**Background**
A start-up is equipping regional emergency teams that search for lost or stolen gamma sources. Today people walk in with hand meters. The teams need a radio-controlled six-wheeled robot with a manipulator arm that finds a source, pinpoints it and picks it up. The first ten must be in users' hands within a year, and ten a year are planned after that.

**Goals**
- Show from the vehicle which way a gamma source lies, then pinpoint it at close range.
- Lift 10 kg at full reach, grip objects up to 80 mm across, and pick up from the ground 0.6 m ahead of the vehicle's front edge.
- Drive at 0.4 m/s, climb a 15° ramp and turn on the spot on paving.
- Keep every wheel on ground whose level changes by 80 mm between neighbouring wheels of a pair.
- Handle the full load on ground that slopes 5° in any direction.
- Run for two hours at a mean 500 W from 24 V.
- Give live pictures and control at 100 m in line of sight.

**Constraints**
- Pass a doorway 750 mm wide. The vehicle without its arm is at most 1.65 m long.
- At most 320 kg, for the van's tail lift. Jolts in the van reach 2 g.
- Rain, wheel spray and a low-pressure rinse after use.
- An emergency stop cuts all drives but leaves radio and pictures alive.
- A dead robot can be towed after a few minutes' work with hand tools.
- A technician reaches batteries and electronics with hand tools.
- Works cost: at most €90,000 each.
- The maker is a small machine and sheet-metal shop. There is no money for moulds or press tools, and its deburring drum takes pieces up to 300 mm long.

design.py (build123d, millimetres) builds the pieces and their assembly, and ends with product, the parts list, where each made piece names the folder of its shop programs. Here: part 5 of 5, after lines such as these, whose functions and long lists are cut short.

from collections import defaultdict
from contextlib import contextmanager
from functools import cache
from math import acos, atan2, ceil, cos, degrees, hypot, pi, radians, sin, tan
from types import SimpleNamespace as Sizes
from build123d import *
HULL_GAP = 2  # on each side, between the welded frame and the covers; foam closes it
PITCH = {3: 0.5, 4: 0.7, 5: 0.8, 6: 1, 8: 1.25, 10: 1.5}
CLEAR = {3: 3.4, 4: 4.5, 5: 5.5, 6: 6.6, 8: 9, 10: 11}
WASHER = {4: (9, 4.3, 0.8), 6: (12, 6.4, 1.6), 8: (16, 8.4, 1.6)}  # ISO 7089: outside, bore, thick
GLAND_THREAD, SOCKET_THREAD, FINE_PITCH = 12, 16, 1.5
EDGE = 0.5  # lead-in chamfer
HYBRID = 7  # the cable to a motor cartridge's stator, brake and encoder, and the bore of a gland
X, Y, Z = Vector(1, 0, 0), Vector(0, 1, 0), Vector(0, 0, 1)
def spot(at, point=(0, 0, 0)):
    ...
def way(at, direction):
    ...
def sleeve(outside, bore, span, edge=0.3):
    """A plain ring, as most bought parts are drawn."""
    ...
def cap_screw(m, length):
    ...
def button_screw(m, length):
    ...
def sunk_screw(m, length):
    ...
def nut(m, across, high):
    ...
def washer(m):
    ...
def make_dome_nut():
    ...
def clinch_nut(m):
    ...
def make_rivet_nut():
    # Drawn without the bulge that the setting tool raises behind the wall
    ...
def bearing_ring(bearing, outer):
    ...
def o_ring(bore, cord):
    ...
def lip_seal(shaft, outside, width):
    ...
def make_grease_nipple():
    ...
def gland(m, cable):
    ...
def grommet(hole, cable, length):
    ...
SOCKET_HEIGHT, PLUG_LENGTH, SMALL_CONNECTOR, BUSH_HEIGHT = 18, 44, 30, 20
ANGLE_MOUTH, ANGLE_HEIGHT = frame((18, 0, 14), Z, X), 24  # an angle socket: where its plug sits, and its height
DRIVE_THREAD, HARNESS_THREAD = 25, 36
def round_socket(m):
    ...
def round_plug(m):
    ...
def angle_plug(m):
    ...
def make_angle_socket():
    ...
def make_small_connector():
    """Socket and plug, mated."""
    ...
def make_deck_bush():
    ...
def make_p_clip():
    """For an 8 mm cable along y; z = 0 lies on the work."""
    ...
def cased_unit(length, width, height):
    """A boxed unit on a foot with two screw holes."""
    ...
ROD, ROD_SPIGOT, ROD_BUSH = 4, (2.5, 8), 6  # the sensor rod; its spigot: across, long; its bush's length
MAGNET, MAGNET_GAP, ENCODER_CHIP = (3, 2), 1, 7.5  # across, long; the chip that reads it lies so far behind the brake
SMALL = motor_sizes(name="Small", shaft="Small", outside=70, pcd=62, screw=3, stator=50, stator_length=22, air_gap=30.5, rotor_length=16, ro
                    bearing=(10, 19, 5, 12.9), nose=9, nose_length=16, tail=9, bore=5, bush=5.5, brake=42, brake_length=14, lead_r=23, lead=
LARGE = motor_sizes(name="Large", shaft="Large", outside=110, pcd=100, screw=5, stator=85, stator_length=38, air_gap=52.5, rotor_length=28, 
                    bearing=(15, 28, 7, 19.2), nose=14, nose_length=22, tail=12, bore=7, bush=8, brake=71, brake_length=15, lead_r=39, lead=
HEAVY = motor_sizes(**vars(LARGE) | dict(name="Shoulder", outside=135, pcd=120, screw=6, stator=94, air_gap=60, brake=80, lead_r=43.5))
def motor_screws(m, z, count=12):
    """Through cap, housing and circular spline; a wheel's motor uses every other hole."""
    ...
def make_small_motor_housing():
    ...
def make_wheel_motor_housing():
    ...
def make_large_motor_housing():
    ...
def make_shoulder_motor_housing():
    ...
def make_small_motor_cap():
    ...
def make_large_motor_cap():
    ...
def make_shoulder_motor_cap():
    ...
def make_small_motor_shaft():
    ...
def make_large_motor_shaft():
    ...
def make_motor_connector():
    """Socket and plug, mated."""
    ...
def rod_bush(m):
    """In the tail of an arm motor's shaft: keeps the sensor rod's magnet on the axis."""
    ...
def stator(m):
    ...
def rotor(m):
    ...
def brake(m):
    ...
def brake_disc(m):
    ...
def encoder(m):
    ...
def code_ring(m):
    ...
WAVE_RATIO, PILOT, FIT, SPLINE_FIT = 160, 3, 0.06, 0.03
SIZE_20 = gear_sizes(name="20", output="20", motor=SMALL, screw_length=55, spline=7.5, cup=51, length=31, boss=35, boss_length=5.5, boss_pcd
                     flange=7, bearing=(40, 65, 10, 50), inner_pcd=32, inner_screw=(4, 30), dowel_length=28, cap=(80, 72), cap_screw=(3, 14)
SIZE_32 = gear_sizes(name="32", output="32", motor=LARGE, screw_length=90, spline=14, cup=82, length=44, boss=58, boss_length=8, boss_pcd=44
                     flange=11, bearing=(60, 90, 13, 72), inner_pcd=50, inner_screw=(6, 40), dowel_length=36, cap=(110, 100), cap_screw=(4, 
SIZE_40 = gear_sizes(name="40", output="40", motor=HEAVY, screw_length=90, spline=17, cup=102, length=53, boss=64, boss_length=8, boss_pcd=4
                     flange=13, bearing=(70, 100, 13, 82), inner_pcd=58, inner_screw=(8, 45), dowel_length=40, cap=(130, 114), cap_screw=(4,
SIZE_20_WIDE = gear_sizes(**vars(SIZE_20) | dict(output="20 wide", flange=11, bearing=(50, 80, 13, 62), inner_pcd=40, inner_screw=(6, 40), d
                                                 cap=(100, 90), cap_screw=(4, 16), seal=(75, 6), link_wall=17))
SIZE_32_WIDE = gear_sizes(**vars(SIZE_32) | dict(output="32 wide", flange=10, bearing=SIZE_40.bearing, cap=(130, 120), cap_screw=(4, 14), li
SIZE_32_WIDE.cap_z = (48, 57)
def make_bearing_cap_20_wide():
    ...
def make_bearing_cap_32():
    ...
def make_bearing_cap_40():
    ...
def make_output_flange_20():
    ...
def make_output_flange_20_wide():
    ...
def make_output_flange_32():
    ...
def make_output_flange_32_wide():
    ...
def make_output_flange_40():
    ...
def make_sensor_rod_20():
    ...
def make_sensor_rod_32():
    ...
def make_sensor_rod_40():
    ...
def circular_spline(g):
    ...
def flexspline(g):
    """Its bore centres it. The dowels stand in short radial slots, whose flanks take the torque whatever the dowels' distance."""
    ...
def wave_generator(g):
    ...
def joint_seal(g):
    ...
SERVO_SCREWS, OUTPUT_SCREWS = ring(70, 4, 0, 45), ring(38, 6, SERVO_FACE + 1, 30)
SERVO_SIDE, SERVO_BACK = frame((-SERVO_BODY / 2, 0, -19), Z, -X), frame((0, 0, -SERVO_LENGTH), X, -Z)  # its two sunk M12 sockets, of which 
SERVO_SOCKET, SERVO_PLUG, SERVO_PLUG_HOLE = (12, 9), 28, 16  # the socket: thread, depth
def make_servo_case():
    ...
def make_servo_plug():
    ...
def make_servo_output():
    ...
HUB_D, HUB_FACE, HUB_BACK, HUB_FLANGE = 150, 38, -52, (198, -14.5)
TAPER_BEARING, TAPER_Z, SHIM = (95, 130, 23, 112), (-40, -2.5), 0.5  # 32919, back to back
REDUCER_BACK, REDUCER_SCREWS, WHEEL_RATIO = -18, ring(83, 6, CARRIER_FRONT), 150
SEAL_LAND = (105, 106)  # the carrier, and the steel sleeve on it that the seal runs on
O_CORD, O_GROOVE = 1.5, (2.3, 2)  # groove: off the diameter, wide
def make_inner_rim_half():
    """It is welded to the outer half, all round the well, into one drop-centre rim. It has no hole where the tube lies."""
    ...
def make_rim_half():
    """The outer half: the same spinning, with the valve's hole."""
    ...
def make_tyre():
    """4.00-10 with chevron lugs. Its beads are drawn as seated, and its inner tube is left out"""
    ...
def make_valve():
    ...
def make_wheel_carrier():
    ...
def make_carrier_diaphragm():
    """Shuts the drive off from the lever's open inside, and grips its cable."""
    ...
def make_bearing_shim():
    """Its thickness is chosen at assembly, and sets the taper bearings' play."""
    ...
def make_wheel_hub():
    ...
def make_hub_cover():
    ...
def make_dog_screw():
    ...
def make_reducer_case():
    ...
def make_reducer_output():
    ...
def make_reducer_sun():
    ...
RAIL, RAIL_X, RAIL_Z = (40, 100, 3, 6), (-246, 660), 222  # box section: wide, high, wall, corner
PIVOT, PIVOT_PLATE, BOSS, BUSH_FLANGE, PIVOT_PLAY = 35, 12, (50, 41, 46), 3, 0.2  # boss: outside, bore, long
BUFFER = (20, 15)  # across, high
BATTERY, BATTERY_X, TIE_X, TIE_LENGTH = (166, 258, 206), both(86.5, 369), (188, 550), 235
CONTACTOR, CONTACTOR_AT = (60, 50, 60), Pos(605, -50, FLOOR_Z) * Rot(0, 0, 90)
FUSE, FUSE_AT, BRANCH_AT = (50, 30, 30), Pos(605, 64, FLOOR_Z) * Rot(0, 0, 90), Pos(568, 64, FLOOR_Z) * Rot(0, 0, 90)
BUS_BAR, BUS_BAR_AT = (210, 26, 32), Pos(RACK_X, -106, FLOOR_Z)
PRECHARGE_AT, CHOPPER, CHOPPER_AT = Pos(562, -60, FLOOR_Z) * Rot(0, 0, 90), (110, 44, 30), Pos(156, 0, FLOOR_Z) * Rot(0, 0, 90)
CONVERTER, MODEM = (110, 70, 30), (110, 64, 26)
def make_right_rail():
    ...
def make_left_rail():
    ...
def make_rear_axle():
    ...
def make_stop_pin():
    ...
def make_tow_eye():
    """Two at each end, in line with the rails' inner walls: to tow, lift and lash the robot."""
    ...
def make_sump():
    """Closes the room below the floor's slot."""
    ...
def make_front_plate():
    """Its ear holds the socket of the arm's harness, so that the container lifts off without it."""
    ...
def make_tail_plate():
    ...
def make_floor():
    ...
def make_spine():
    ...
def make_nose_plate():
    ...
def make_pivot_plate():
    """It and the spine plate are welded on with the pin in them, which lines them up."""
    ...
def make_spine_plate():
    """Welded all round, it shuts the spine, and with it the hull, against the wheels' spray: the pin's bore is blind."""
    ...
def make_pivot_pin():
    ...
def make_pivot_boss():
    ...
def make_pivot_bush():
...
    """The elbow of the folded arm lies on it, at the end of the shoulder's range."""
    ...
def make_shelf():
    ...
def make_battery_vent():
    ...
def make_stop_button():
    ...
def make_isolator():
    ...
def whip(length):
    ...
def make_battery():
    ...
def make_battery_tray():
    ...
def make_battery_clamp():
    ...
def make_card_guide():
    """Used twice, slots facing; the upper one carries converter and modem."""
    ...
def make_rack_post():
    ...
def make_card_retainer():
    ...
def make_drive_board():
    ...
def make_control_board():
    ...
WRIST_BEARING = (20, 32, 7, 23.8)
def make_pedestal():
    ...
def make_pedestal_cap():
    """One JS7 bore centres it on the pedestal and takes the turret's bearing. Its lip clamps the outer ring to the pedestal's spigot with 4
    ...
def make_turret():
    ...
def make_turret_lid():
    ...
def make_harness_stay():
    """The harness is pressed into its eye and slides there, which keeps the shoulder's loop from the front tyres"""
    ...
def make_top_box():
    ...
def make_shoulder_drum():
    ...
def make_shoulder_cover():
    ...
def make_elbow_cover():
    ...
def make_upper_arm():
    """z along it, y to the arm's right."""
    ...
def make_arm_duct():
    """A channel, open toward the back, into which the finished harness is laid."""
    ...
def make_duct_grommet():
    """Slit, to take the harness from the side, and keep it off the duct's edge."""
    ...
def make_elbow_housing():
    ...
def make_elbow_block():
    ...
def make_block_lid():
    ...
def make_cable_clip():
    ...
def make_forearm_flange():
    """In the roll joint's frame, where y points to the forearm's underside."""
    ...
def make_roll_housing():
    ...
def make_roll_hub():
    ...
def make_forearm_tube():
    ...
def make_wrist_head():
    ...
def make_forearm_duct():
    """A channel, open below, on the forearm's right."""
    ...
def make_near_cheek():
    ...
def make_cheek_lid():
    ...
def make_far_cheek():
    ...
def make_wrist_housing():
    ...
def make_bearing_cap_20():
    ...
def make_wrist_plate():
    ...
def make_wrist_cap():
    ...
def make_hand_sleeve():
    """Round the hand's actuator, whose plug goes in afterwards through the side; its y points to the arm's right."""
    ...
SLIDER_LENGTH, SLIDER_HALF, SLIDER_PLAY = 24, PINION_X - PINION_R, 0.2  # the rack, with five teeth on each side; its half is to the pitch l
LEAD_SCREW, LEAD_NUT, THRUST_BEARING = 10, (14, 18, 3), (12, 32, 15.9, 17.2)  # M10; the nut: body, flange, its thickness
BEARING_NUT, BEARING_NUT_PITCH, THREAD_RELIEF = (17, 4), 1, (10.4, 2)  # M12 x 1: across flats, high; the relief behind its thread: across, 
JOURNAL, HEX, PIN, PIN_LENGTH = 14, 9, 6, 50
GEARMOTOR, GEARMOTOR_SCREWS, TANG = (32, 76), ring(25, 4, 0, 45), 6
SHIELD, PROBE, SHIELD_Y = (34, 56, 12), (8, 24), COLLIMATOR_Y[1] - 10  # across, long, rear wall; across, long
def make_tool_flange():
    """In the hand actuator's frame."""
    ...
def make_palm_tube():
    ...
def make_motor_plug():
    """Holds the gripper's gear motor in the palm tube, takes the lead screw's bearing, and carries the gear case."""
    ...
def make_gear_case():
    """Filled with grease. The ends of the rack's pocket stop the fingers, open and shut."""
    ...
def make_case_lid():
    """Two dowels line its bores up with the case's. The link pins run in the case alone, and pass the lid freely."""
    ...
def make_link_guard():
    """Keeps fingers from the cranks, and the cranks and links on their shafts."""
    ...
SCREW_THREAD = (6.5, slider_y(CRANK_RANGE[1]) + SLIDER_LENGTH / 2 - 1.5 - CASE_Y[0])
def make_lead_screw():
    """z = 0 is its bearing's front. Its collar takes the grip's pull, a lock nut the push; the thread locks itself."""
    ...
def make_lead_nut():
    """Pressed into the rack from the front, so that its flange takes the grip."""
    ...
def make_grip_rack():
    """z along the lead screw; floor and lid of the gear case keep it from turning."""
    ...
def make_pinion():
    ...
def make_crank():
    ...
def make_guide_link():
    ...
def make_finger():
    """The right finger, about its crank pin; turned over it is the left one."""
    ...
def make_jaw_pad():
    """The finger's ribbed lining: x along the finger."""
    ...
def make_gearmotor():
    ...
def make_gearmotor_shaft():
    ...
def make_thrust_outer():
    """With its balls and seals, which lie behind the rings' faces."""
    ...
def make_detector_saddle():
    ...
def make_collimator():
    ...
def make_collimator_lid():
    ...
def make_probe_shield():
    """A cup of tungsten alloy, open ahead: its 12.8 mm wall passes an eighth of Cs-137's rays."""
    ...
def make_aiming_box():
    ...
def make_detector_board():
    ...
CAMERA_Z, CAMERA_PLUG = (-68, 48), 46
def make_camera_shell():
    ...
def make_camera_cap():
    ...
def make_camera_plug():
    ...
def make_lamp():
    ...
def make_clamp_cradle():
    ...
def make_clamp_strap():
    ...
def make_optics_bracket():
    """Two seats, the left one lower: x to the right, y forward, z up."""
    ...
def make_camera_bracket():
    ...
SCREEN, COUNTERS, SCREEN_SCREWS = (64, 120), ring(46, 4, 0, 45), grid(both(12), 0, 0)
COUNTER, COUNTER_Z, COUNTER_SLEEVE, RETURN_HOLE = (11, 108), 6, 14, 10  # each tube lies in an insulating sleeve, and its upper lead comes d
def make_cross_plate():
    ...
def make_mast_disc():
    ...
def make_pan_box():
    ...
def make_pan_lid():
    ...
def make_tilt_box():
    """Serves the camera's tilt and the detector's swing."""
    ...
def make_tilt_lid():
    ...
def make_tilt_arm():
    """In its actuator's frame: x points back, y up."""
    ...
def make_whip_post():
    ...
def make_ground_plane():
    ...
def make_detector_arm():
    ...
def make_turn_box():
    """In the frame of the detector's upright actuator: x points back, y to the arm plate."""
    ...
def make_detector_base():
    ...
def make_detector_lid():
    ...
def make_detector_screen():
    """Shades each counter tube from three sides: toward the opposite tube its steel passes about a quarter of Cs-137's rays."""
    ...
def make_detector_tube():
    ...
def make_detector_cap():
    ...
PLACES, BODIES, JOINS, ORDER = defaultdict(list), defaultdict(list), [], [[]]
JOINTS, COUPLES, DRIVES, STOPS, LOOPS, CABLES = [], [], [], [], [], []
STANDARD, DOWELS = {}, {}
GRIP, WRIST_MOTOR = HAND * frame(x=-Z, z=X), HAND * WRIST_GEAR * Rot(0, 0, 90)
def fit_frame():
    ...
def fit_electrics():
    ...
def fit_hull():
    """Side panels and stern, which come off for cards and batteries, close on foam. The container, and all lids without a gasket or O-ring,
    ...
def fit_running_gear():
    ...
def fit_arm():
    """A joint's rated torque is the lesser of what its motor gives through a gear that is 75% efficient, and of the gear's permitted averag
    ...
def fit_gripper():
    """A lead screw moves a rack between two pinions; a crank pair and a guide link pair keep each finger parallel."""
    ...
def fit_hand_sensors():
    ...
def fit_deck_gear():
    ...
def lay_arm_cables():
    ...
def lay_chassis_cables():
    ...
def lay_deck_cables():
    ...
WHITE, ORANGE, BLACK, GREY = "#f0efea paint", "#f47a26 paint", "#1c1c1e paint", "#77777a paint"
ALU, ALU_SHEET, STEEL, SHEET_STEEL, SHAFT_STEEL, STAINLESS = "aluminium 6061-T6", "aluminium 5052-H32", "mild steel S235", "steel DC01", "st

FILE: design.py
MADE = [
    (STEEL, BLACK, "Left rail, Right rail, Front plate, Tail plate, Floor, Sump, Spine, Spine plate, Nose plate, Pivot plate, Pivot boss, Rocker, Rocker cap, Front beam, Beam end, Front bracket, Bracket cheek, Battery tray, Battery clamp, Stop cup, Tow eye"),
    ("structural steel S355", BLACK, "Rear axle, Stop pin"),
    (SHAFT_STEEL, "zinc steel", "Pivot pin, Axle washer"),
    (SHAFT_STEEL, "steel", "Small motor shaft, Large motor shaft, Output flange 20, Output flange 20 wide, Output flange 32, Output flange 32 wide, Output flange 40"),
    ("alloy steel 42CrMo4", "steel", "Lead screw, Grip rack, Pinion"),
    ("phosphor bronze", "bronze", "Pivot bush, Lead nut"),
    (SHEET_STEEL, ORANGE, "Container, Nose panel, Side panel, Stern deck, Stern side, Rim half, Inner rim half"),
    (STEEL, ORANGE, "Bulkhead, Stern frame, Stern ledge, Hatch"),
    (SHEET_STEEL, "zinc steel", "Card retainer"),
    (STEEL, "zinc steel", "Detector screen"),
    (STAINLESS, "stainless steel", "Sensor rod 20, Sensor rod 32, Sensor rod 40, Guide pin, Camera shell, Camera cap, Crank, Guide link, Bearing shim"),
    ("rubber EPDM", "black rubber", "Hatch gasket, Carrier diaphragm, Duct grommet"),
    ("foam", "black rubber", "Panel gasket, Seam gasket, Skirt wiper"),
    ("rubber NBR", "#55555a rubber", "Jaw pad"),
    ("acetal (POM)", "white plastic", "Arm rest, Shelf, Card guide, Harness stay"),
    ("FR4", "green", "Drive board, Control board, Detector board"),
    (ALU, ORANGE, "Wheel hub, Hub cover, Junction box, Cross plate"),
    (ALU, BLACK, "Wheel carrier, Radio box, Motor plug, Gear case, Case lid"),
    (ALU, GREY, "Finger, Link guard"),
    (ALU, "aluminium", "Small motor housing, Wheel motor housing, Large motor housing, Shoulder motor housing, Small motor cap, Large motor cap, Shoulder motor cap, Bearing cap 32, Bearing cap 40, Rack post, Whip post"),
    (ALU_SHEET, WHITE, "Detector saddle"),
    (ALU, WHITE, "Pedestal, Pedestal cap, Turret, Turret lid, Top box, Shoulder drum, Shoulder cover, Upper arm, Arm duct, Elbow housing, Elbow cover, Elbow block, Block lid, Cable clip, Forearm flange, "
                 "Roll housing, Bearing cap 20 wide, Bearing cap 20, Roll hub, Forearm tube, Forearm duct, Wrist head, Near cheek, Cheek lid, Far cheek, Wrist housing, Wrist plate, Wrist cap, Hand sleeve, Tool flange, Palm tube, "
                 "Collimator, Collimator lid, Aiming box, Clamp cradle, Clamp strap, Optics bracket, Camera bracket, Mast disc, Pan box, Pan lid, Tilt box, Tilt lid, Tilt arm, "
                 "Ground plane, Detector arm, Turn box, Detector base, Detector lid, Detector tube, Detector cap"),
]


def bought(name, finish, grams=None, material=None, threads=None):
    given = {"bought": name, "finish": finish, "grams": grams, "material": material, "threads": threads}
    return {key: value for key, value in given.items() if value}


def stem(d, length, pitch=FINE_PITCH):
    return [{"male": True, "d": d, "pitch": pitch, "from": [0, 0, 0], "to": [0, 0, -length]}]


def threads(points, out, d, depth, pitch=None):
    return [{"male": False, "d": d, "pitch": pitch or PITCH[d], "from": Vector(p), "to": Vector(p) - out * depth} for p in points]

def bought_pieces():
    reducer = "planetary reducer 70 mm, 150:1, 60 Nm, 90 Nm for short spells"
    servo = "flat servo actuator 80 mm, 24 V 30 W, 100:1, with brake, encoder and crossed roller bearing for 60 Nm of tilting moment"
    gearmotor, taper = "gear motor 32 mm, 24 V 30 W, 51:1, with encoder and slotted coupling", "taper roller bearing 32919, 95 x 130 x 23"
    thrust = "double row angular contact ball bearing 3201, 12 x 32 x 15.9"
    pieces = {
        "Tyre": bought("tyre 4.00-10 with chevron lugs and tube", "#2b2a2c rubber", 4200, "rubber NR"),
        "Valve": bought("valve stem of the inner tube 4.00-10", "black rubber", 8, "rubber EPDM"),
        "Taper bearing cup": bought(taper, "steel", 300), "Taper bearing cone": bought(taper, "steel", 560),
        "Hub seal": bought("lip seal 106 x 130 x 10, machined to order", "black rubber", 60, "rubber FKM"),
        "Wear sleeve": bought("hardened stainless wear sleeve 105 x 106 x 15.5", "stainless steel", 20),
        "Dog screw": bought("slotted screw with dog point M10 x 12 x 10, DIN 922, class 10.9", "zinc steel", 14, None, stem(10, 12, PITCH[10])),
        "Grease nipple": bought("grease nipple M8, DIN 71412 A", "zinc steel", 4, None, stem(8, 5.5, PITCH[8])),
        "Rocker plug": bought("blanking plug for a 20 mm hole", "black rubber", 2, "rubber EPDM"),
        "Reducer case": bought(reducer, "blackened steel", 750, None, threads(motor_screws(SMALL, REDUCER_BACK, 6), -Z, 3, 12)),
        "Reducer output": bought(reducer, "steel", 520),
        "Reducer sun": bought(reducer, "steel", 20),
        "Servo case": bought(servo, "aluminium", 600, None, [thread for at in (SERVO_SIDE, SERVO_BACK) for thread in threads([at.position], way(at, Z), *SERVO_SOCKET, 1)]),
        "Servo output": bought(servo, "steel", 200, None, threads(OUTPUT_SCREWS, Z, 4, 12)),
        "Servo plug": bought("sealed round hybrid plug M12, keyed, 3 poles of 5 A and 6 for signals", "black plastic", 16, None, stem(SERVO_SOCKET[0], SERVO_SOCKET[1] - 1, 1)),
        "Bearing 3201 outer": bought(thrust, "steel", 38), "Bearing 3201 inner": bought(thrust, "steel", 15),
        "Gear motor": bought(gearmotor, "steel", 330, None, threads(GEARMOTOR_SCREWS, Z, 3, 8)), "Gear motor shaft": bought(gearmotor, "steel", 18),
        "Beam buffer": bought("rubber buffer {} x {}, M6".format(*BUFFER), "black rubber", 10, "rubber NR", stem(6, 8, 1)),
        "Rivet nut": bought("rivet nut M5, flush", "zinc steel", 2, None, threads([-Z * 4], Z, 5, 7)),
        "Low screw": bought("socket screw with extra low head M5 x 16, head 9 x 1.5", "stainless steel", 3, None, stem(5, 16, PITCH[5])),
        "Plate screw": {"bought": "ISO7380 M3x4", "finish": ORANGE},
        "Panel spacer": bought(f"spacer ring 5.5 x {SPACER} x {HULL_GAP}", "stainless steel", 0.9), "Seam spacer": bought(f"spacer ring 6.5 x {SPACER} x {SEAM_GAP}", "stainless steel", 1.4),
        "Motor connector": bought("keyed hybrid plug and socket, 3 + 6 poles, 15 A", "yellow plastic", 4),
        "Battery": bought("sealed lead-acid battery 12 V 70 Ah, with a port for a degassing hose", "dark grey plastic", 22000),
        "Contactor": bought("contactor 24 V 100 A, coil 12 V 6 W", "black plastic", 350),
        "Battery vent": bought("bulkhead vent M12 with flame arrester and hose barb", "black plastic", 8, None, stem(GLAND_THREAD, 8)),
        "Precharge unit": bought("precharge relay 24 V 10 A with a 3.3 ohm 50 W resistor, coil 12 V 1.2 W", "black plastic", 110),
        "Brake chopper": bought("brake chopper with resistor, switching at 30 V, 50 W and 900 W peak", "aluminium", 350),
        "Main fuse": bought("fuse 100 A in its holder", "black plastic", 70),
        "Branch fuses": bought("fuse block with two blade fuses, 10 A and 15 A", "black plastic", 50),
        "Bus bar": bought("two-pole fused distribution block 100 A: six fuses 50 A, one 30 A, one 2 A", "brass", 380),
        "Rail grommet": bought("sleeve grommet 16 x 40", "black rubber", 3, "rubber EPDM"),
        "Small grommet": bought("sleeve grommet 5 x 8", "black rubber", 0.2, "silicone"), "Large grommet": bought("sleeve grommet 6 x 10", "black rubber", 0.3, "silicone"),
        "Converter": bought("DC converter 24 V to 12 V 100 W", "aluminium", 350),
        "Radio modem": bought("radio modem 12 V 5 W", "grey paint", 250),
        "Video transmitter": bought("video transmitter 12 V 8 W with three inputs and a TNC aerial socket", "aluminium", 200),
        "Stop button": bought("emergency stop button 22 mm, 24 V 6 A, normally closed", "red plastic", 50, None, stem(22, 14)),
        "Isolator": bought("battery isolator switch 24 V 100 A", "red plastic", 120, None, stem(22, 14)),
        "Stern whip": bought("whip antenna 170 mm", "black rubber", 40, None, stem(SOCKET_THREAD, 12)),
        "Mast whip": bought("whip antenna 330 mm", "black rubber", 70, None, stem(SOCKET_THREAD, 12)),
        "Headlamp": bought("LED headlamp 12 V 5 W", "white paint", 80, None, stem(SOCKET_THREAD, 13)),
        "Tool socket": bought("sealed nine-pole tool socket", "black plastic", 140, None, stem(SOCKET_THREAD, 13)),
        "Lamp": bought("LED lamp 40 mm with its plug, 12 V 3 W", "#17171c paint", 160),
        "Camera module": bought("camera module 12 V 2 W", "black plastic", 70),
        "Camera window": bought("glass window 36 x 3", "clear", 8, "glass"),
        "Camera plug": bought("sealed camera connector M12", "white paint", 25, None, stem(GLAND_THREAD, 12)),
        "Probe": bought("Geiger counter tube SBM-21, 400 V, in an insulating sleeve 8 x 24", "brass", 2),
        "Probe shield": bought("tungsten alloy collimator cup 34 x 56, bore 8", "steel", 840, "tungsten alloy"),
        "Counter sleeve": bought("silicone tube 11 x 14, 120 long", "white rubber", 8, "silicone"),
        "Counter tube": bought("Geiger counter tube SBM-20, 400 V", "brass", 10),
        "Angle plug": bought("sealed round angle plug M16, keyed, 15 A", "#4a4540 paint", 40, None, stem(SOCKET_THREAD - 2, 9, 1)),
        "Angle socket": bought("sealed round angle socket M16, swivelling, 3 poles of 15 A and 6 for signals", "white paint", 35, None,
                               stem(SOCKET_THREAD, 10) + threads([ANGLE_MOUTH.position], X, SOCKET_THREAD - 2, 10, 1)),
        "Small connector": bought("sealed round socket M12 with its keyed plug, eight poles", "nickel", 25, None, stem(GLAND_THREAD, 8)),
        "Deck bush": bought("sealed cable bush M16, split, for 5 to 6.5 mm", "white paint", 30, None, stem(SOCKET_THREAD, 12)),
        "P-clip": bought("P-clip for an 8 mm cable, M5", "black plastic", 3),
        "Gland": bought("cable gland M12 x 1.5, for 3.5 to 7 mm", "nickel", 12, None, stem(GLAND_THREAD, 8)),
        "Nut M12": bought("gland lock nut M12 x 1.5", "nickel", 2, None, threads([Z * 3], Z, 12, 3, FINE_PITCH)),
        "Nut M22": bought("lock nut M22 x 1.5", "nickel", 10, None, threads([Z * 4], Z, 22, 4, FINE_PITCH)),
        "Whip nut": bought("gland lock nut M16 x 1.5", "nickel", 4, None, threads([Z * 4], Z, SOCKET_THREAD, 4, FINE_PITCH)),
        "Nut M16": {"bought": "ISO4035 M16x1.5"}, "Nut M8": {"bought": "ISO4032 M8"}, "Dome nut": {"bought": "DIN1587 M8", "finish": "stainless steel"},
        "Clinch nut M5": {"bought": "CLINCH M5"}, "Clinch nut M6": {"bought": "CLINCH M6"}, "Tie rod": {"bought": f"ROD M8x{TIE_LENGTH}"},
        "Bearing nut": bought("thin steel lock nut M12 x 1, {} across flats, {} high, set with thread lock".format(*BEARING_NUT), "zinc steel", 4, None,
                              threads([Z * BEARING_NUT[1]], Z, THRUST_BEARING[0], BEARING_NUT[1], BEARING_NUT_PITCH)),
        "Sensor magnet": bought("NdFeB disc magnet {} x {}, diametrically magnetised".format(*MAGNET), "nickel", 0.1),
        "O-ring 127": {"bought": "ORING 127.6x1.5"}, "O-ring 107": {"bought": "ORING 107.6x1.5"}, "O-ring 35": {"bought": "ORING 35x1.5"},
    }
    for socket, plug, m, poles, finish, grams in (("Socket", "Plug", SOCKET_THREAD, "3 poles of 15 A and 6 for signals", "white paint", (25, 35)),
                                                  ("Mast socket", "Mast plug", SOCKET_THREAD, "19 poles of 3 A", "white paint", (25, 35)),
                                                  ("Drive socket", "Drive plug", DRIVE_THREAD, "6 poles of 20 A and 14 for signals", "white paint", (50, 70)),
                                                  ("Harness socket", "Harness plug", HARNESS_THREAD, "12 poles of 15 A and 44 for signals", "#4a4540 paint", (130, 220))):
        pieces |= {socket: bought(f"sealed round socket M{m}, {poles}", "#4a4540 paint", grams[0], None, stem(m, 10) + threads([Z * SOCKET_HEIGHT], Z, m - 2, 10, 1)),
                   plug: bought(f"sealed round cable plug M{m}, keyed, {poles}", finish, grams[1], None, stem(m - 2, 9, 1))}
    pieces |= {name: bought(f"hardened dowel pin {d} x {length}, ISO 8734", "steel", round(pi / 4 * d**2 * length * 0.00785, 1)) for name, (d, length) in (DOWELS | {"Link pin": (PIN, PIN_LENGTH)}).items()}
    pieces |= {f"Washer M{m}": {"bought": f"ISO7089 M{m}", "finish": "blackened steel"} for m in WASHER}
    pieces |= {name: {"bought": size, "finish": "blackened steel" if name.startswith("Joint") else "stainless steel"} for name, size in STANDARD.items()}
    pieces |= {f"Bearing 6804 {part}": bought("sealed ball bearing 6804 2RS, {} x {} x {}".format(*WRIST_BEARING), "steel", grams) for part, grams in (("outer", 12), ("inner", 6))}
    # The press on a motor shaft takes 0.007 of a bearing's play; C3 has 0.008 (6800) and 0.011 (6902) at the least.
    for m, number, grams in ((SMALL, 6800, (3.5, 2)), (LARGE, 6902, (10, 6))):
        name = "shielded ball bearing {} C3, {} x {} x {}".format(number, *m.bearing)
        pieces |= {f"Bearing {number} outer": bought(name, "steel", grams[0]), f"Bearing {number} inner": bought(name, "steel", grams[1]),
                   f"{m.shaft} rod bush": bought(f"dry-running polymer bush {ROD} x {m.bush} x {ROD_BUSH}", "yellow plastic", material="acetal (POM)")}
    for m, rating, holds, grams in ((SMALL, "50 x 14, 24 V 170 W, 0.54 Nm", 0.6, (105, 30, 110, 15, 30)), (LARGE, "85 x 26, 24 V 150 W, 2.9 Nm", 3.2, (540, 130, 330, 50, 60)),
                                    (HEAVY, "94 x 26, 24 V 180 W, 3.7 Nm", 5, (680, 170, 430, 65, 70))):
        spring_brake, reader = f"spring brake {m.brake} mm, 24 V 7 W, {holds} Nm", f"absolute kit encoder {m.brake} mm, two tracks, 5 V"
        pieces |= {f"{m.name} stator": bought(f"frameless motor {rating}", "copper", grams[0]), f"{m.name} rotor": bought(f"frameless motor {rating}", "steel", grams[1]),
                   f"{m.name} brake": bought(spring_brake, "blackened steel", grams[2]), f"{m.name} brake disc": bought(spring_brake, "steel", grams[3]),
                   f"{m.name} encoder": bought(reader, "black plastic", grams[4]), f"{m.name} code ring": bought(reader, "steel", 5)}
    for g, grams in ((SIZE_20, (110, 60, 110, 95, 55)), (SIZE_20_WIDE, (110, 60, 110, 185, 105)), (SIZE_32, (390, 180, 320, 210, 120)),
                     (SIZE_32_WIDE, (390, 180, 320, 240, 140)), (SIZE_40, (720, 340, 640, 240, 140))):
        gear, rollers = f"strain wave gear set size {g.name}, {WAVE_RATIO}:1, with Oldham coupling, holes to order", "crossed roller bearing {} x {} x {}".format(*g.bearing)
        pieces |= {f"Circular spline {g.name}": bought(gear, "steel", grams[0]), f"Flexspline {g.name}": bought(gear, "steel", grams[1]), f"Wave generator {g.name}": bought(gear, "steel", grams[2]),
                   f"Roller ring {g.output} outer": bought(rollers, "steel", grams[3]), f"Roller ring {g.output} inner": bought(rollers, "steel", grams[4]),
                   f"Joint seal {g.output}": bought(f"lip seal {g.hub} x {g.seal[0]} x {g.seal[1] - 0.5}, machined to order", "black rubber", 25, "rubber FKM")}
    return pieces


def made_pieces():
    pieces = {name: {"folder": name.lower().replace(" ", "_"), "material": material, "finish": finish} for material, finish, names in MADE for name in names.split(", ")}
    pieces["Lead screw"]["threads"] = [{"male": True, "d": LEAD_SCREW, "pitch": PITCH[LEAD_SCREW], "from": Z * SCREW_THREAD[0], "to": Z * SCREW_THREAD[1]},
                                       {"male": True, "d": THRUST_BEARING[0], "pitch": BEARING_NUT_PITCH, "from": Vector(), "to": Z * BEARING_NUT[1]}]
    pieces["Lead nut"]["threads"] = threads([Z * SLIDER_LENGTH / 2], Z, LEAD_SCREW, SLIDER_LENGTH - 2)
    return pieces


if __name__ == "__main__":
    fit_frame()
    fit_arm()
    fit_gripper()
    fit_hand_sensors()
    fit_electrics()
    fit_hull()
    tyres = fit_running_gear()
    fit_deck_gear()
    lay_arm_cables()
    lay_chassis_cables()
    lay_deck_cables()

    def copies(piece, shape):
        return [at * shape for at in PLACES[piece]]

    assembly = Compound(children=[
        *copies("Left rail", make_left_rail()),  # Left rail
        *copies("Rear axle", make_rear_axle()),  # Rear axle
        *copies("Right rail", make_right_rail()),  # Right rail
        *copies("Front plate", make_front_plate()),  # Front plate
        *copies("Tail plate", make_tail_plate()),  # Tail plate
        *copies("Tow eye", make_tow_eye()),  # Tow eye
        *copies("Floor", make_floor()),  # Floor
        *copies("Sump", make_sump()),  # Sump
        *copies("Battery tray", make_battery_tray()),  # Battery tray
        *copies("Stop pin", make_stop_pin()),  # Stop pin
        *copies("Bulkhead", make_bulkhead()),  # Bulkhead
        *copies("Spine", make_spine()),  # Spine
        *copies("Spine plate", make_spine_plate()),  # Spine plate
        *copies("Pivot plate", make_pivot_plate()),  # Pivot plate
        *copies("Nose plate", make_nose_plate()),  # Nose plate
        *copies("Rivet nut", make_rivet_nut()),  # Rivet nut
        *copies("Rail grommet", grommet(16, 13.5, RAIL[0])),  # Rail grommet
        *copies("Harness socket", round_socket(HARNESS_THREAD)),  # Harness socket
        *copies("Harness plug", angle_plug(HARNESS_THREAD)),  # Harness plug
        *copies("Pedestal", make_pedestal()),  # Pedestal
        *copies("Pedestal cap", make_pedestal_cap()),  # Pedestal cap
        *copies("Output flange 32 wide", make_output_flange_32_wide()),  # Output flange 32 wide
        *copies("Roller ring 32 wide outer", bearing_ring(SIZE_32_WIDE.bearing, True)),  # Roller ring 32 wide outer
        *copies("Roller ring 32 wide inner", bearing_ring(SIZE_32_WIDE.bearing, False)),  # Roller ring 32 wide inner
        *copies("Joint seal 32 wide", joint_seal(SIZE_32_WIDE)),  # Joint seal 32 wide
        *copies("Roller ring 32 outer", bearing_ring(SIZE_32.bearing, True)),  # Roller ring 32 outer
        *copies("Roller ring 32 inner", bearing_ring(SIZE_32.bearing, False)),  # Roller ring 32 inner
        *copies("Output flange 32", make_output_flange_32()),  # Output flange 32
        *copies("Bearing cap 32", make_bearing_cap_32()),  # Bearing cap 32
        *copies("Flexspline 32", flexspline(SIZE_32)),  # Flexspline 32
        *copies("Sensor rod 32", make_sensor_rod_32()),  # Sensor rod 32
        *copies("Sensor magnet", sleeve(MAGNET[0], 0, (0, MAGNET[1]), 0.2)),  # Sensor magnet
        *copies("Circular spline 32", circular_spline(SIZE_32)),  # Circular spline 32
        *copies("Large motor housing", make_large_motor_housing()),  # Large motor housing
        *copies("Bearing 6902 outer", bearing_ring(LARGE.bearing, True)),  # Bearing 6902 outer
        *copies("Bearing 6902 inner", bearing_ring(LARGE.bearing, False)),  # Bearing 6902 inner
        *copies("Large motor shaft", make_large_motor_shaft()),  # Large motor shaft
        *copies("Large rod bush", rod_bush(LARGE)),  # Large rod bush
        *copies("Large stator", stator(LARGE)),  # Large stator
        *copies("Large rotor", rotor(LARGE)),  # Large rotor
        *copies("Large motor cap", make_large_motor_cap()),  # Large motor cap
        *copies("Large grommet", grommet(LARGE.lead + 2, LARGE.lead, 10)),  # Large grommet
        *copies("Large brake", brake(LARGE)),  # Large brake
        *copies("Large brake disc", brake_disc(LARGE)),  # Large brake disc
        *copies("Large encoder", encoder(LARGE)),  # Large encoder
        *copies("Large code ring", code_ring(LARGE)),  # Large code ring
        *copies("Motor connector", make_motor_connector()),  # Motor connector
        *copies("Wave generator 32", wave_generator(SIZE_32)),  # Wave generator 32
        *copies("Joint seal 32", joint_seal(SIZE_32)),  # Joint seal 32
        *copies("Turret", make_turret()),  # Turret
        *copies("Roller ring 40 outer", bearing_ring(SIZE_40.bearing, True)),  # Roller ring 40 outer
        *copies("Roller ring 40 inner", bearing_ring(SIZE_40.bearing, False)),  # Roller ring 40 inner
        *copies("Output flange 40", make_output_flange_40()),  # Output flange 40
        *copies("Bearing cap 40", make_bearing_cap_40()),  # Bearing cap 40
        *copies("Flexspline 40", flexspline(SIZE_40)),  # Flexspline 40
        *copies("Sensor rod 40", make_sensor_rod_40()),  # Sensor rod 40
        *copies("Circular spline 40", circular_spline(SIZE_40)),  # Circular spline 40
        *copies("Shoulder motor housing", make_shoulder_motor_housing()),  # Shoulder motor housing
        *copies("Shoulder stator", stator(HEAVY)),  # Shoulder stator
        *copies("Shoulder rotor", rotor(HEAVY)),  # Shoulder rotor
        *copies("Shoulder motor cap", make_shoulder_motor_cap()),  # Shoulder motor cap
        *copies("Shoulder brake", brake(HEAVY)),  # Shoulder brake
        *copies("Shoulder brake disc", brake_disc(HEAVY)),  # Shoulder brake disc
        *copies("Shoulder encoder", encoder(HEAVY)),  # Shoulder encoder
        *copies("Shoulder code ring", code_ring(HEAVY)),  # Shoulder code ring
        *copies("Wave generator 40", wave_generator(SIZE_40)),  # Wave generator 40
        *copies("Joint seal 40", joint_seal(SIZE_40)),  # Joint seal 40
        *copies("Turret lid", make_turret_lid()),  # Turret lid
        *copies("Harness stay", make_harness_stay()),  # Harness stay
        *copies("Gland", gland(GLAND_THREAD, HYBRID)),  # Gland
        *copies("Top box", make_top_box()),  # Top box
        *copies("Shoulder drum", make_shoulder_drum()),  # Shoulder drum
        *copies("Shoulder cover", make_shoulder_cover()),  # Shoulder cover
        *copies("O-ring 127", o_ring(127.6, O_CORD)),  # O-ring 127
        *copies("Upper arm", make_upper_arm()),  # Upper arm
        *copies("Elbow housing", make_elbow_housing()),  # Elbow housing
        *copies("Arm duct", make_arm_duct()),  # Arm duct
        *copies("Duct grommet", make_duct_grommet()),  # Duct grommet
        *copies("Elbow cover", make_elbow_cover()),  # Elbow cover
        *copies("O-ring 107", o_ring(107.6, O_CORD)),  # O-ring 107
        *copies("Socket", round_socket(SOCKET_THREAD)),  # Socket
        *copies("Plug", round_plug(SOCKET_THREAD)),  # Plug
        *copies("Mast socket", round_socket(SOCKET_THREAD)),  # Mast socket
        *copies("Mast plug", round_plug(SOCKET_THREAD)),  # Mast plug
        *copies("Angle plug", angle_plug(SOCKET_THREAD)),  # Angle plug
        *copies("Angle socket", make_angle_socket()),  # Angle socket
        *copies("Small connector", make_small_connector()),  # Small connector
        *copies("Elbow block", make_elbow_block()),  # Elbow block
        *copies("Block lid", make_block_lid()),  # Block lid
        *copies("Cable clip", make_cable_clip()),  # Cable clip
        *copies("Roll housing", make_roll_housing()),  # Roll housing
        *copies("Roller ring 20 wide outer", bearing_ring(SIZE_20_WIDE.bearing, True)),  # Roller ring 20 wide outer
        *copies("Roller ring 20 wide inner", bearing_ring(SIZE_20_WIDE.bearing, False)),  # Roller ring 20 wide inner
        *copies("Output flange 20 wide", make_output_flange_20_wide()),  # Output flange 20 wide
        *copies("Bearing cap 20 wide", make_bearing_cap_20_wide()),  # Bearing cap 20 wide
        *copies("Flexspline 20", flexspline(SIZE_20)),  # Flexspline 20
        *copies("Sensor rod 20", make_sensor_rod_20()),  # Sensor rod 20
        *copies("Circular spline 20", circular_spline(SIZE_20)),  # Circular spline 20
        *copies("Small motor housing", make_small_motor_housing()),  # Small motor housing
        *copies("Wheel motor housing", make_wheel_motor_housing()),  # Wheel motor housing
        *copies("Bearing 6800 outer", bearing_ring(SMALL.bearing, True)),  # Bearing 6800 outer
        *copies("Bearing 6800 inner", bearing_ring(SMALL.bearing, False)),  # Bearing 6800 inner
        *copies("Small motor shaft", make_small_motor_shaft()),  # Small motor shaft
        *copies("Small rod bush", rod_bush(SMALL)),  # Small rod bush
        *copies("Small stator", stator(SMALL)),  # Small stator
        *copies("Small rotor", rotor(SMALL)),  # Small rotor
        *copies("Small motor cap", make_small_motor_cap()),  # Small motor cap
        *copies("Small grommet", grommet(SMALL.lead + 2, SMALL.lead, 8)),  # Small grommet
        *copies("Small brake", brake(SMALL)),  # Small brake
        *copies("Small brake disc", brake_disc(SMALL)),  # Small brake disc
        *copies("Small encoder", encoder(SMALL)),  # Small encoder
        *copies("Small code ring", code_ring(SMALL)),  # Small code ring
        *copies("Wave generator 20", wave_generator(SIZE_20)),  # Wave generator 20
        *copies("Joint seal 20 wide", joint_seal(SIZE_20_WIDE)),  # Joint seal 20 wide
        *copies("Forearm flange", make_forearm_flange()),  # Forearm flange
        *copies("Roll hub", make_roll_hub()),  # Roll hub
        *copies("Forearm tube", make_forearm_tube()),  # Forearm tube
        *copies("Wrist head", make_wrist_head()),  # Wrist head
        *copies("Forearm duct", make_forearm_duct()),  # Forearm duct
        *copies("Wrist housing", make_wrist_housing()),  # Wrist housing
        *copies("Wrist plate", make_wrist_plate()),  # Wrist plate
        *copies("Roller ring 20 outer", bearing_ring(SIZE_20.bearing, True)),  # Roller ring 20 outer
        *copies("Roller ring 20 inner", bearing_ring(SIZE_20.bearing, False)),  # Roller ring 20 inner
        *copies("Output flange 20", make_output_flange_20()),  # Output flange 20
        *copies("Bearing cap 20", make_bearing_cap_20()),  # Bearing cap 20
        *copies("Joint seal 20", joint_seal(SIZE_20)),  # Joint seal 20
        *copies("Wrist cap", make_wrist_cap()),  # Wrist cap
        *copies("Near cheek", make_near_cheek()),  # Near cheek
        *copies("Cheek lid", make_cheek_lid()),  # Cheek lid
        *copies("Bearing 6804 outer", bearing_ring(WRIST_BEARING, True)),  # Bearing 6804 outer
        *copies("Bearing 6804 inner", bearing_ring(WRIST_BEARING, False)),  # Bearing 6804 inner
        *copies("Far cheek", make_far_cheek()),  # Far cheek
        *copies("Hand sleeve", make_hand_sleeve()),  # Hand sleeve
        *copies("Servo case", make_servo_case()),  # Servo case
        *copies("Servo output", make_servo_output()),  # Servo output
        *copies("Servo plug", make_servo_plug()),  # Servo plug
        *copies("Tool flange", make_tool_flange()),  # Tool flange
        *copies("Gear case", make_gear_case()),  # Gear case
        *copies("Grip rack", make_grip_rack()),  # Grip rack
        *copies("Lead nut", make_lead_nut()),  # Lead nut
        *copies("Pinion", make_pinion()),  # Pinion
        *copies("Lead screw", make_lead_screw()),  # Lead screw
        *copies("Bearing 3201 outer", make_thrust_outer()),  # Bearing 3201 outer
        *copies("Bearing 3201 inner", bearing_ring(THRUST_BEARING, False)),  # Bearing 3201 inner
        *copies("Bearing nut", nut(THRUST_BEARING[0], *BEARING_NUT)),  # Bearing nut
        *copies("Case lid", make_case_lid()),  # Case lid
        *copies("Motor plug", make_motor_plug()),  # Motor plug
        *copies("Gear motor", make_gearmotor()),  # Gear motor
        *copies("Gear motor shaft", make_gearmotor_shaft()),  # Gear motor shaft
        *copies("Crank", make_crank()),  # Crank
        *copies("Link pin", sleeve(PIN, 0, (0, PIN_LENGTH), 0.5)),  # Link pin
        *copies("Guide link", make_guide_link()),  # Guide link
        *copies("Finger", make_finger()),  # Finger
        *copies("Jaw pad", make_jaw_pad()),  # Jaw pad
        *copies("Link guard", make_link_guard()),  # Link guard
        *copies("Palm tube", make_palm_tube()),  # Palm tube
        *copies("Detector saddle", make_detector_saddle()),  # Detector saddle
        *copies("Collimator", make_collimator()),  # Collimator
        *copies("Probe shield", make_probe_shield()),  # Probe shield
        *copies("Probe", sleeve(PROBE[0], 0, (0, PROBE[1]))),  # Probe
        *copies("Collimator lid", make_collimator_lid()),  # Collimator lid
        *copies("Aiming box", make_aiming_box()),  # Aiming box
        *copies("Detector board", make_detector_board()),  # Detector board
        *copies("Optics bracket", make_optics_bracket()),  # Optics bracket
        *copies("Clamp cradle", make_clamp_cradle()),  # Clamp cradle
        *copies("Camera shell", make_camera_shell()),  # Camera shell
        *copies("Camera window", sleeve(35.8, 0, (CAMERA_Z[1] - 11, CAMERA_Z[1] - 8))),  # Camera window
        *copies("Camera module", sleeve(35.8, 0, (CAMERA_Z[0] + 8, CAMERA_Z[1] - 11))),  # Camera module
        *copies("Camera cap", make_camera_cap()),  # Camera cap
        *copies("Camera plug", make_camera_plug()),  # Camera plug
        *copies("Clamp strap", make_clamp_strap()),  # Clamp strap
        *copies("Lamp", make_lamp()),  # Lamp
        *copies("Battery", make_battery()),  # Battery
        *copies("Tie rod", sleeve(8, 0, (-TIE_LENGTH, 0), 0.6)),  # Tie rod
        *copies("Nut M8", nut(8, 13, 6.8)),  # Nut M8
        *copies("Battery clamp", make_battery_clamp()),  # Battery clamp
        *copies("Card guide", make_card_guide()),  # Card guide
        *copies("Rack post", make_rack_post()),  # Rack post
        *copies("Drive board", make_drive_board()),  # Drive board
        *copies("Control board", make_control_board()),  # Control board
        *copies("Card retainer", make_card_retainer()),  # Card retainer
        *copies("Contactor", cased_unit(*CONTACTOR)),  # Contactor
        *copies("Main fuse", cased_unit(*FUSE)),  # Main fuse
        *copies("Branch fuses", cased_unit(*FUSE)),  # Branch fuses
        *copies("Bus bar", cased_unit(*BUS_BAR)),  # Bus bar
        *copies("Precharge unit", cased_unit(*FUSE)),  # Precharge unit
        *copies("Brake chopper", cased_unit(*CHOPPER)),  # Brake chopper
        *copies("Converter", cased_unit(*CONVERTER)),  # Converter
        *copies("Radio modem", cased_unit(*MODEM)),  # Radio modem
        *copies("Container", make_container()),  # Container
        *copies("Clinch nut M5", clinch_nut(5)),  # Clinch nut M5
        *copies("Side panel", make_side_panel()),  # Side panel
        *copies("Nose panel", make_nose_panel()),  # Nose panel
        *copies("Panel gasket", make_panel_gasket()),  # Panel gasket
        *copies("Panel spacer", sleeve(SPACER, CLEAR[5], (0, HULL_GAP), 0)),  # Panel spacer
        *copies("Low screw", make_low_screw()),  # Low screw
        *copies("Skirt wiper", make_skirt_wiper()),  # Skirt wiper
        *copies("Seam gasket", make_seam_gasket()),  # Seam gasket
        *copies("Seam spacer", sleeve(SPACER, CLEAR[5] + 1, (0, SEAM_GAP), 0)),  # Seam spacer
        *copies("Plate screw", button_screw(3, 4)),  # Plate screw
        *copies("Junction box", make_junction_box()),  # Junction box
        *copies("Drive socket", round_socket(DRIVE_THREAD)),  # Drive socket
        *copies("Drive plug", round_plug(DRIVE_THREAD)),  # Drive plug
        *copies("P-clip", make_p_clip()),  # P-clip
        *copies("Stern deck", make_stern_deck()),  # Stern deck
        *copies("Stern side", make_stern_side()),  # Stern side
        *copies("Stern frame", make_stern_frame()),  # Stern frame
        *copies("Stern ledge", make_stern_ledge()),  # Stern ledge
        *copies("Deck bush", make_deck_bush()),  # Deck bush
        *copies("Battery vent", make_battery_vent()),  # Battery vent
        *copies("Clinch nut M6", clinch_nut(6)),  # Clinch nut M6
        *copies("Nut M16", nut(16, 24, 8)),  # Nut M16
        *copies("Stern whip", whip(170)),  # Stern whip
        *copies("Stop button", make_stop_button()),  # Stop button
        *copies("Nut M22", nut(22, 27, 4)),  # Nut M22
        *copies("Isolator", make_isolator()),  # Isolator
        *copies("Hatch gasket", make_hatch_gasket()),  # Hatch gasket
        *copies("Hatch", make_hatch()),  # Hatch
        *copies("Video transmitter", cased_unit(*TRANSMITTER)),  # Video transmitter
        *copies("Radio box", make_radio_box()),  # Radio box
        *copies("Arm rest", make_arm_rest()),  # Arm rest
        *copies("Shelf", make_shelf()),  # Shelf
        *copies("Camera bracket", make_camera_bracket()),  # Camera bracket
        *copies("Rocker", make_rocker()),  # Rocker
        *copies("Rocker cap", make_rocker_cap()),  # Rocker cap
        *copies("Stop cup", make_stop_cup()),  # Stop cup
        *copies("Rocker plug", make_rocker_plug()),  # Rocker plug
        *copies("Pivot boss", make_pivot_boss()),  # Pivot boss
        *copies("Pivot bush", make_pivot_bush()),  # Pivot bush
        *copies("O-ring 35", o_ring(PIVOT, O_CORD)),  # O-ring 35
        *copies("Grease nipple", make_grease_nipple()),  # Grease nipple
        *copies("Wheel carrier", make_wheel_carrier()),  # Wheel carrier
        *copies("Wear sleeve", sleeve(SEAL_LAND[1], SEAL_LAND[0] - 0.1, (HUB_BACK - 4, TAPER_Z[0] - EDGE), 0)),  # Wear sleeve
        *copies("Hub seal", lip_seal(SEAL_LAND[1], TAPER_BEARING[1], 10)),  # Hub seal
        *copies("Taper bearing cup", bearing_ring(TAPER_BEARING, True)),  # Taper bearing cup
        *copies("Taper bearing cone", bearing_ring(TAPER_BEARING, False)),  # Taper bearing cone
        *copies("Wheel hub", make_wheel_hub()),  # Wheel hub
        *copies("Bearing shim", make_bearing_shim()),  # Bearing shim
        *copies("Reducer case", make_reducer_case()),  # Reducer case
        *copies("Reducer output", make_reducer_output()),  # Reducer output
        *copies("Reducer sun", make_reducer_sun()),  # Reducer sun
        *copies("Hub cover", make_hub_cover()),  # Hub cover
        *copies("Dog screw", make_dog_screw()),  # Dog screw
        *copies("Carrier diaphragm", make_carrier_diaphragm()),  # Carrier diaphragm
        *copies("Axle washer", make_axle_washer()),  # Axle washer
        *copies("Beam buffer", make_beam_buffer()),  # Beam buffer
        *copies("Front beam", make_front_beam()),  # Front beam
        *copies("Beam end", make_beam_end()),  # Beam end
        *copies("Pivot pin", make_pivot_pin()),  # Pivot pin

        *copies("Front bracket", make_front_bracket()),  # Front bracket
        *copies("Bracket cheek", make_bracket_cheek()),  # Bracket cheek
        *copies("Guide pin", make_guide_pin()),  # Guide pin
        *copies("Headlamp", make_headlamp()),  # Headlamp
        *copies("Tool socket", make_tool_socket()),  # Tool socket
        *copies("Rim half", make_rim_half()),  # Rim half
        *copies("Inner rim half", make_inner_rim_half()),  # Inner rim half
        *copies("Tyre", make_tyre()),  # Tyre
        *copies("Valve", make_valve()),  # Valve
        *copies("Dome nut", make_dome_nut()),  # Dome nut
        *copies("Cross plate", make_cross_plate()),  # Cross plate
        *copies("Tilt box", make_tilt_box()),  # Tilt box
        *copies("Tilt lid", make_tilt_lid()),  # Tilt lid
        *copies("Nut M12", nut(12, 15, 3)),  # Nut M12
        *copies("Pan box", make_pan_box()),  # Pan box
        *copies("Mast disc", make_mast_disc()),  # Mast disc
        *copies("Pan lid", make_pan_lid()),  # Pan lid
        *copies("Tilt arm", make_tilt_arm()),  # Tilt arm
        *copies("Whip post", make_whip_post()),  # Whip post
        *copies("Ground plane", make_ground_plane()),  # Ground plane
        *copies("Mast whip", whip(330)),  # Mast whip
        *copies("Whip nut", nut(SOCKET_THREAD, 19, 4)),  # Whip nut
        *copies("Detector arm", make_detector_arm()),  # Detector arm
        *copies("Turn box", make_turn_box()),  # Turn box
        *copies("Detector base", make_detector_base()),  # Detector base
        *copies("Detector lid", make_detector_lid()),  # Detector lid
        *copies("Detector screen", make_detector_screen()),  # Detector screen
        *copies("Counter sleeve", sleeve(COUNTER_SLEEVE + 0.2, COUNTER[0] - 0.2, (0, SCREEN[1]), 0)),  # Counter sleeve
        *copies("Counter tube", sleeve(COUNTER[0], 0, (0, COUNTER[1]))),  # Counter tube
        *copies("Detector tube", make_detector_tube()),  # Detector tube
        *copies("Detector cap", make_detector_cap()),  # Detector cap
        *copies("Dowel 4x12", sleeve(4, 0, (0, 12), EDGE)),  # Dowel 4x12
        *copies("Dowel 4x28", sleeve(4, 0, (0, 28), EDGE)),  # Dowel 4x28
        *copies("Dowel 5x12", sleeve(5, 0, (0, 12), EDGE)),  # Dowel 5x12
        *copies("Dowel 6x16", sleeve(6, 0, (0, 16), EDGE)),  # Dowel 6x16
        *copies("Dowel 6x20", sleeve(6, 0, (0, 20), EDGE)),  # Dowel 6x20
        *copies("Dowel 6x36", sleeve(6, 0, (0, 36), EDGE)),  # Dowel 6x36
        *copies("Dowel 8x18", sleeve(8, 0, (0, 18), EDGE)),  # Dowel 8x18
        *copies("Dowel 8x20", sleeve(8, 0, (0, 20), EDGE)),  # Dowel 8x20
        *copies("Dowel 8x40", sleeve(8, 0, (0, 40), EDGE)),  # Dowel 8x40
        *copies("Washer M4", washer(4)),  # Washer M4
        *copies("Washer M6", washer(6)),  # Washer M6
        *copies("Washer M8", washer(8)),  # Washer M8
        *copies("Button screw M3x4", button_screw(3, 4)),  # Button screw M3x4
        *copies("Button screw M3x6", button_screw(3, 6)),  # Button screw M3x6
        *copies("Button screw M3x8", button_screw(3, 8)),  # Button screw M3x8
        *copies("Button screw M3x10", button_screw(3, 10)),  # Button screw M3x10
        *copies("Button screw M3x30", button_screw(3, 30)),  # Button screw M3x30
        *copies("Button screw M4x6", button_screw(4, 6)),  # Button screw M4x6
        *copies("Button screw M4x8", button_screw(4, 8)),  # Button screw M4x8
        *copies("Button screw M4x10", button_screw(4, 10)),  # Button screw M4x10
        *copies("Button screw M5x8", button_screw(5, 8)),  # Button screw M5x8
        *copies("Button screw M5x10", button_screw(5, 10)),  # Button screw M5x10
        *copies("Button screw M5x12", button_screw(5, 12)),  # Button screw M5x12
        *copies("Button screw M5x14", button_screw(5, 14)),  # Button screw M5x14
        *copies("Button screw M5x16", button_screw(5, 16)),  # Button screw M5x16
        *copies("Cap screw M3x6", cap_screw(3, 6)),  # Cap screw M3x6
        *copies("Cap screw M3x8", cap_screw(3, 8)),  # Cap screw M3x8
        *copies("Cap screw M3x10", cap_screw(3, 10)),  # Cap screw M3x10
        *copies("Cap screw M3x12", cap_screw(3, 12)),  # Cap screw M3x12
        *copies("Cap screw M3x16", cap_screw(3, 16)),  # Cap screw M3x16
        *copies("Cap screw M3x30", cap_screw(3, 30)),  # Cap screw M3x30
        *copies("Cap screw M3x50", cap_screw(3, 50)),  # Cap screw M3x50
        *copies("Cap screw M4x8", cap_screw(4, 8)),  # Cap screw M4x8
        *copies("Cap screw M4x10", cap_screw(4, 10)),  # Cap screw M4x10
        *copies("Cap screw M4x12", cap_screw(4, 12)),  # Cap screw M4x12
        *copies("Cap screw M4x16", cap_screw(4, 16)),  # Cap screw M4x16
        *copies("Cap screw M4x20", cap_screw(4, 20)),  # Cap screw M4x20
        *copies("Cap screw M4x30", cap_screw(4, 30)),  # Cap screw M4x30
        *copies("Cap screw M4x50", cap_screw(4, 50)),  # Cap screw M4x50
        *copies("Cap screw M4x65", cap_screw(4, 65)),  # Cap screw M4x65
        *copies("Cap screw M5x10", cap_screw(5, 10)),  # Cap screw M5x10
        *copies("Cap screw M5x12", cap_screw(5, 12)),  # Cap screw M5x12
        *copies("Cap screw M5x16", cap_screw(5, 16)),  # Cap screw M5x16
        *copies("Cap screw M5x20", cap_screw(5, 20)),  # Cap screw M5x20
        *copies("Cap screw M5x40", cap_screw(5, 40)),  # Cap screw M5x40
        *copies("Cap screw M5x120", cap_screw(5, 120)),  # Cap screw M5x120
        *copies("Cap screw M6x16", cap_screw(6, 16)),  # Cap screw M6x16
        *copies("Cap screw M6x20", cap_screw(6, 20)),  # Cap screw M6x20
        *copies("Cap screw M6x35", cap_screw(6, 35)),  # Cap screw M6x35
        *copies("Cap screw M8x12", cap_screw(8, 12)),  # Cap screw M8x12
        *copies("Cap screw M8x16", cap_screw(8, 16)),  # Cap screw M8x16
        *copies("Cap screw M8x18", cap_screw(8, 18)),  # Cap screw M8x18
        *copies("Cap screw M8x25", cap_screw(8, 25)),  # Cap screw M8x25
        *copies("Cap screw M10x20", cap_screw(10, 20)),  # Cap screw M10x20
        *copies("Cap screw M10x25", cap_screw(10, 25)),  # Cap screw M10x25
        *copies("Joint screw M3x14", cap_screw(3, 14)),  # Joint screw M3x14
        *copies("Joint screw M3x55", cap_screw(3, 55)),  # Joint screw M3x55
        *copies("Joint screw M4x14", cap_screw(4, 14)),  # Joint screw M4x14
        *copies("Joint screw M4x16", cap_screw(4, 16)),  # Joint screw M4x16
        *copies("Joint screw M4x30", cap_screw(4, 30)),  # Joint screw M4x30
        *copies("Joint screw M5x12", cap_screw(5, 12)),  # Joint screw M5x12
        *copies("Joint screw M5x90", cap_screw(5, 90)),  # Joint screw M5x90
        *copies("Joint screw M6x40", cap_screw(6, 40)),  # Joint screw M6x40
        *copies("Joint screw M6x90", cap_screw(6, 90)),  # Joint screw M6x90
        *copies("Joint screw M8x18", cap_screw(8, 18)),  # Joint screw M8x18
        *copies("Joint screw M8x45", cap_screw(8, 45)),  # Joint screw M8x45
        *copies("Joint screw M10x20", cap_screw(10, 20)),  # Joint screw M10x20
        *copies("Sunk screw M3x8", sunk_screw(3, 8)),  # Sunk screw M3x8
        *copies("Sunk screw M3x10", sunk_screw(3, 10)),  # Sunk screw M3x10
        *copies("Sunk screw M4x12", sunk_screw(4, 12)),  # Sunk screw M4x12
        *copies("Sunk screw M4x16", sunk_screw(4, 16)),  # Sunk screw M4x16
        *copies("Sunk screw M5x12", sunk_screw(5, 12)),  # Sunk screw M5x12
        *copies("Sunk screw M5x16", sunk_screw(5, 16)),  # Sunk screw M5x16
        *copies("Sunk screw M5x20", sunk_screw(5, 20)),  # Sunk screw M5x20
        *copies("Sunk screw M6x20", sunk_screw(6, 20)),  # Sunk screw M6x20
    ])

    product = {
        "name": "Six-wheeled radiation survey robot with manipulator arm",
        "yearly": 10,
        "pieces": made_pieces() | bought_pieces(),
        "bodies": BODIES,
        "joins": JOINS,
        "joints": JOINTS,
        "stops": STOPS,
        "loops": LOOPS,
        "couples": COUPLES,
        "drives": DRIVES,
        "tools": [{"on": "Gear case-1", "at": spot(GRIP, Y * 420), "payload_kg": 10}],
        "rolls": {"along": [-1, 0, 0], "wheels": tyres},
        # Rails: 24 V 70 Ah from two batteries in series, through the 100 A fuse and the isolator (8 mm cable, 16 mm2). Hoses lead the batteries' gas out through the tail.
        #   The charging socket joins between fuse and isolator, through a 15 A fuse.
        #   24 V drives, 45 A and 90 A peak: through the contactor to the bus bar, where each drive board's lead has a 50 A fuse, the brake chopper 30 A and the sense lead 2 A.
        #   The precharge unit fills the boards' 17 mF through 3.3 ohm before the contactor closes; the chopper takes what the motors return above 30 V.
        #   12 V, 8 A: converter (fed ahead of the contactor, through a 10 A fuse) to the control board, which has a resettable fuse for each cable that leaves it. 5 V and 3.3 V are made on each board.
        # The stop button opens the coils of contactor and precharge relay, and the RUN line, without which no drive board feeds its gate drivers or its brakes.
        # A drive board has three bridges of 15 A, each with a brake output (24 V 0.3 A) and an RS-485 encoder input; one hybrid cable carries all three to the connector on a motor's cap.
        #   Boards 1, 2: left and right wheels (7 A, 14 A peak, limited to 10 A to spare the reducers), through floor slot, rail, junction box and the glands of rocker and beam.
        #   Board 3: turret (through the spine), shoulder, elbow (8 A, 15 A peak). Board 4: forearm roll, wrist (7 A, 14 A peak), hand (3 A peak).
        #   Board 5: grip, swing, search. Board 6: pan, tilt (3 A peak each). The arm's drives hang on the 16 mm harness and its plug on the front plate.
        #   The deck's plugs, from the left: swing, search, pan with tilt, mast camera with its lamp. The left bush passes the search detector's cable, the right one the aerial's.
        #   An axis takes nine poles: U, V, W; 5 V, ground, A, B; RUN 24 V and brake. A servo's plug and a one-axis socket have 3 + 6; pan with tilt takes 18 of the mast socket's 19.
        #   In the harness the axes of one board share 5 V, ground and RUN 24 V: twelve power poles serve shoulder to wrist, and 37 of the 44 others the rest, with the phases of hand and grip.
        # Control board: CAN and RUN to the drive boards (violet), coils and stop loop (yellow), modem (with the stern's whip), video transmitter (with the mast's whip), lamps, cameras,
        #   tool socket, and RS-485 to the two detector boards, which feed and read the four counter tubes and the two probes, and end that bus with 120 ohm each.
        "cables": CABLES,
        "order": ORDER[0],
        "show": [
            {"move": {"roll": 400, "search": 150, "pan": 40}, "seconds": 1.5},
            {"move": {"turret": -46, "shoulder": 38, "elbow": 22, "wrist": 35, "forearm roll": 0, "hand": 90, "pan": 0, "tilt": 20, "search": 0, "grip": 630}, "seconds": 2},
            {"move": {"grip": -2290}, "seconds": 0.8},
            {"move": {"turret": -100, "shoulder": -20, "elbow": 10, "wrist": -20, "forearm roll": 60, "hand": 0, "pan": -50, "tilt": -10, "swing": -45}, "seconds": 2},
        ],
        "spec": {"grams": 250000, "volts": 24, "watts": 500, "run_hours": 2},
    }
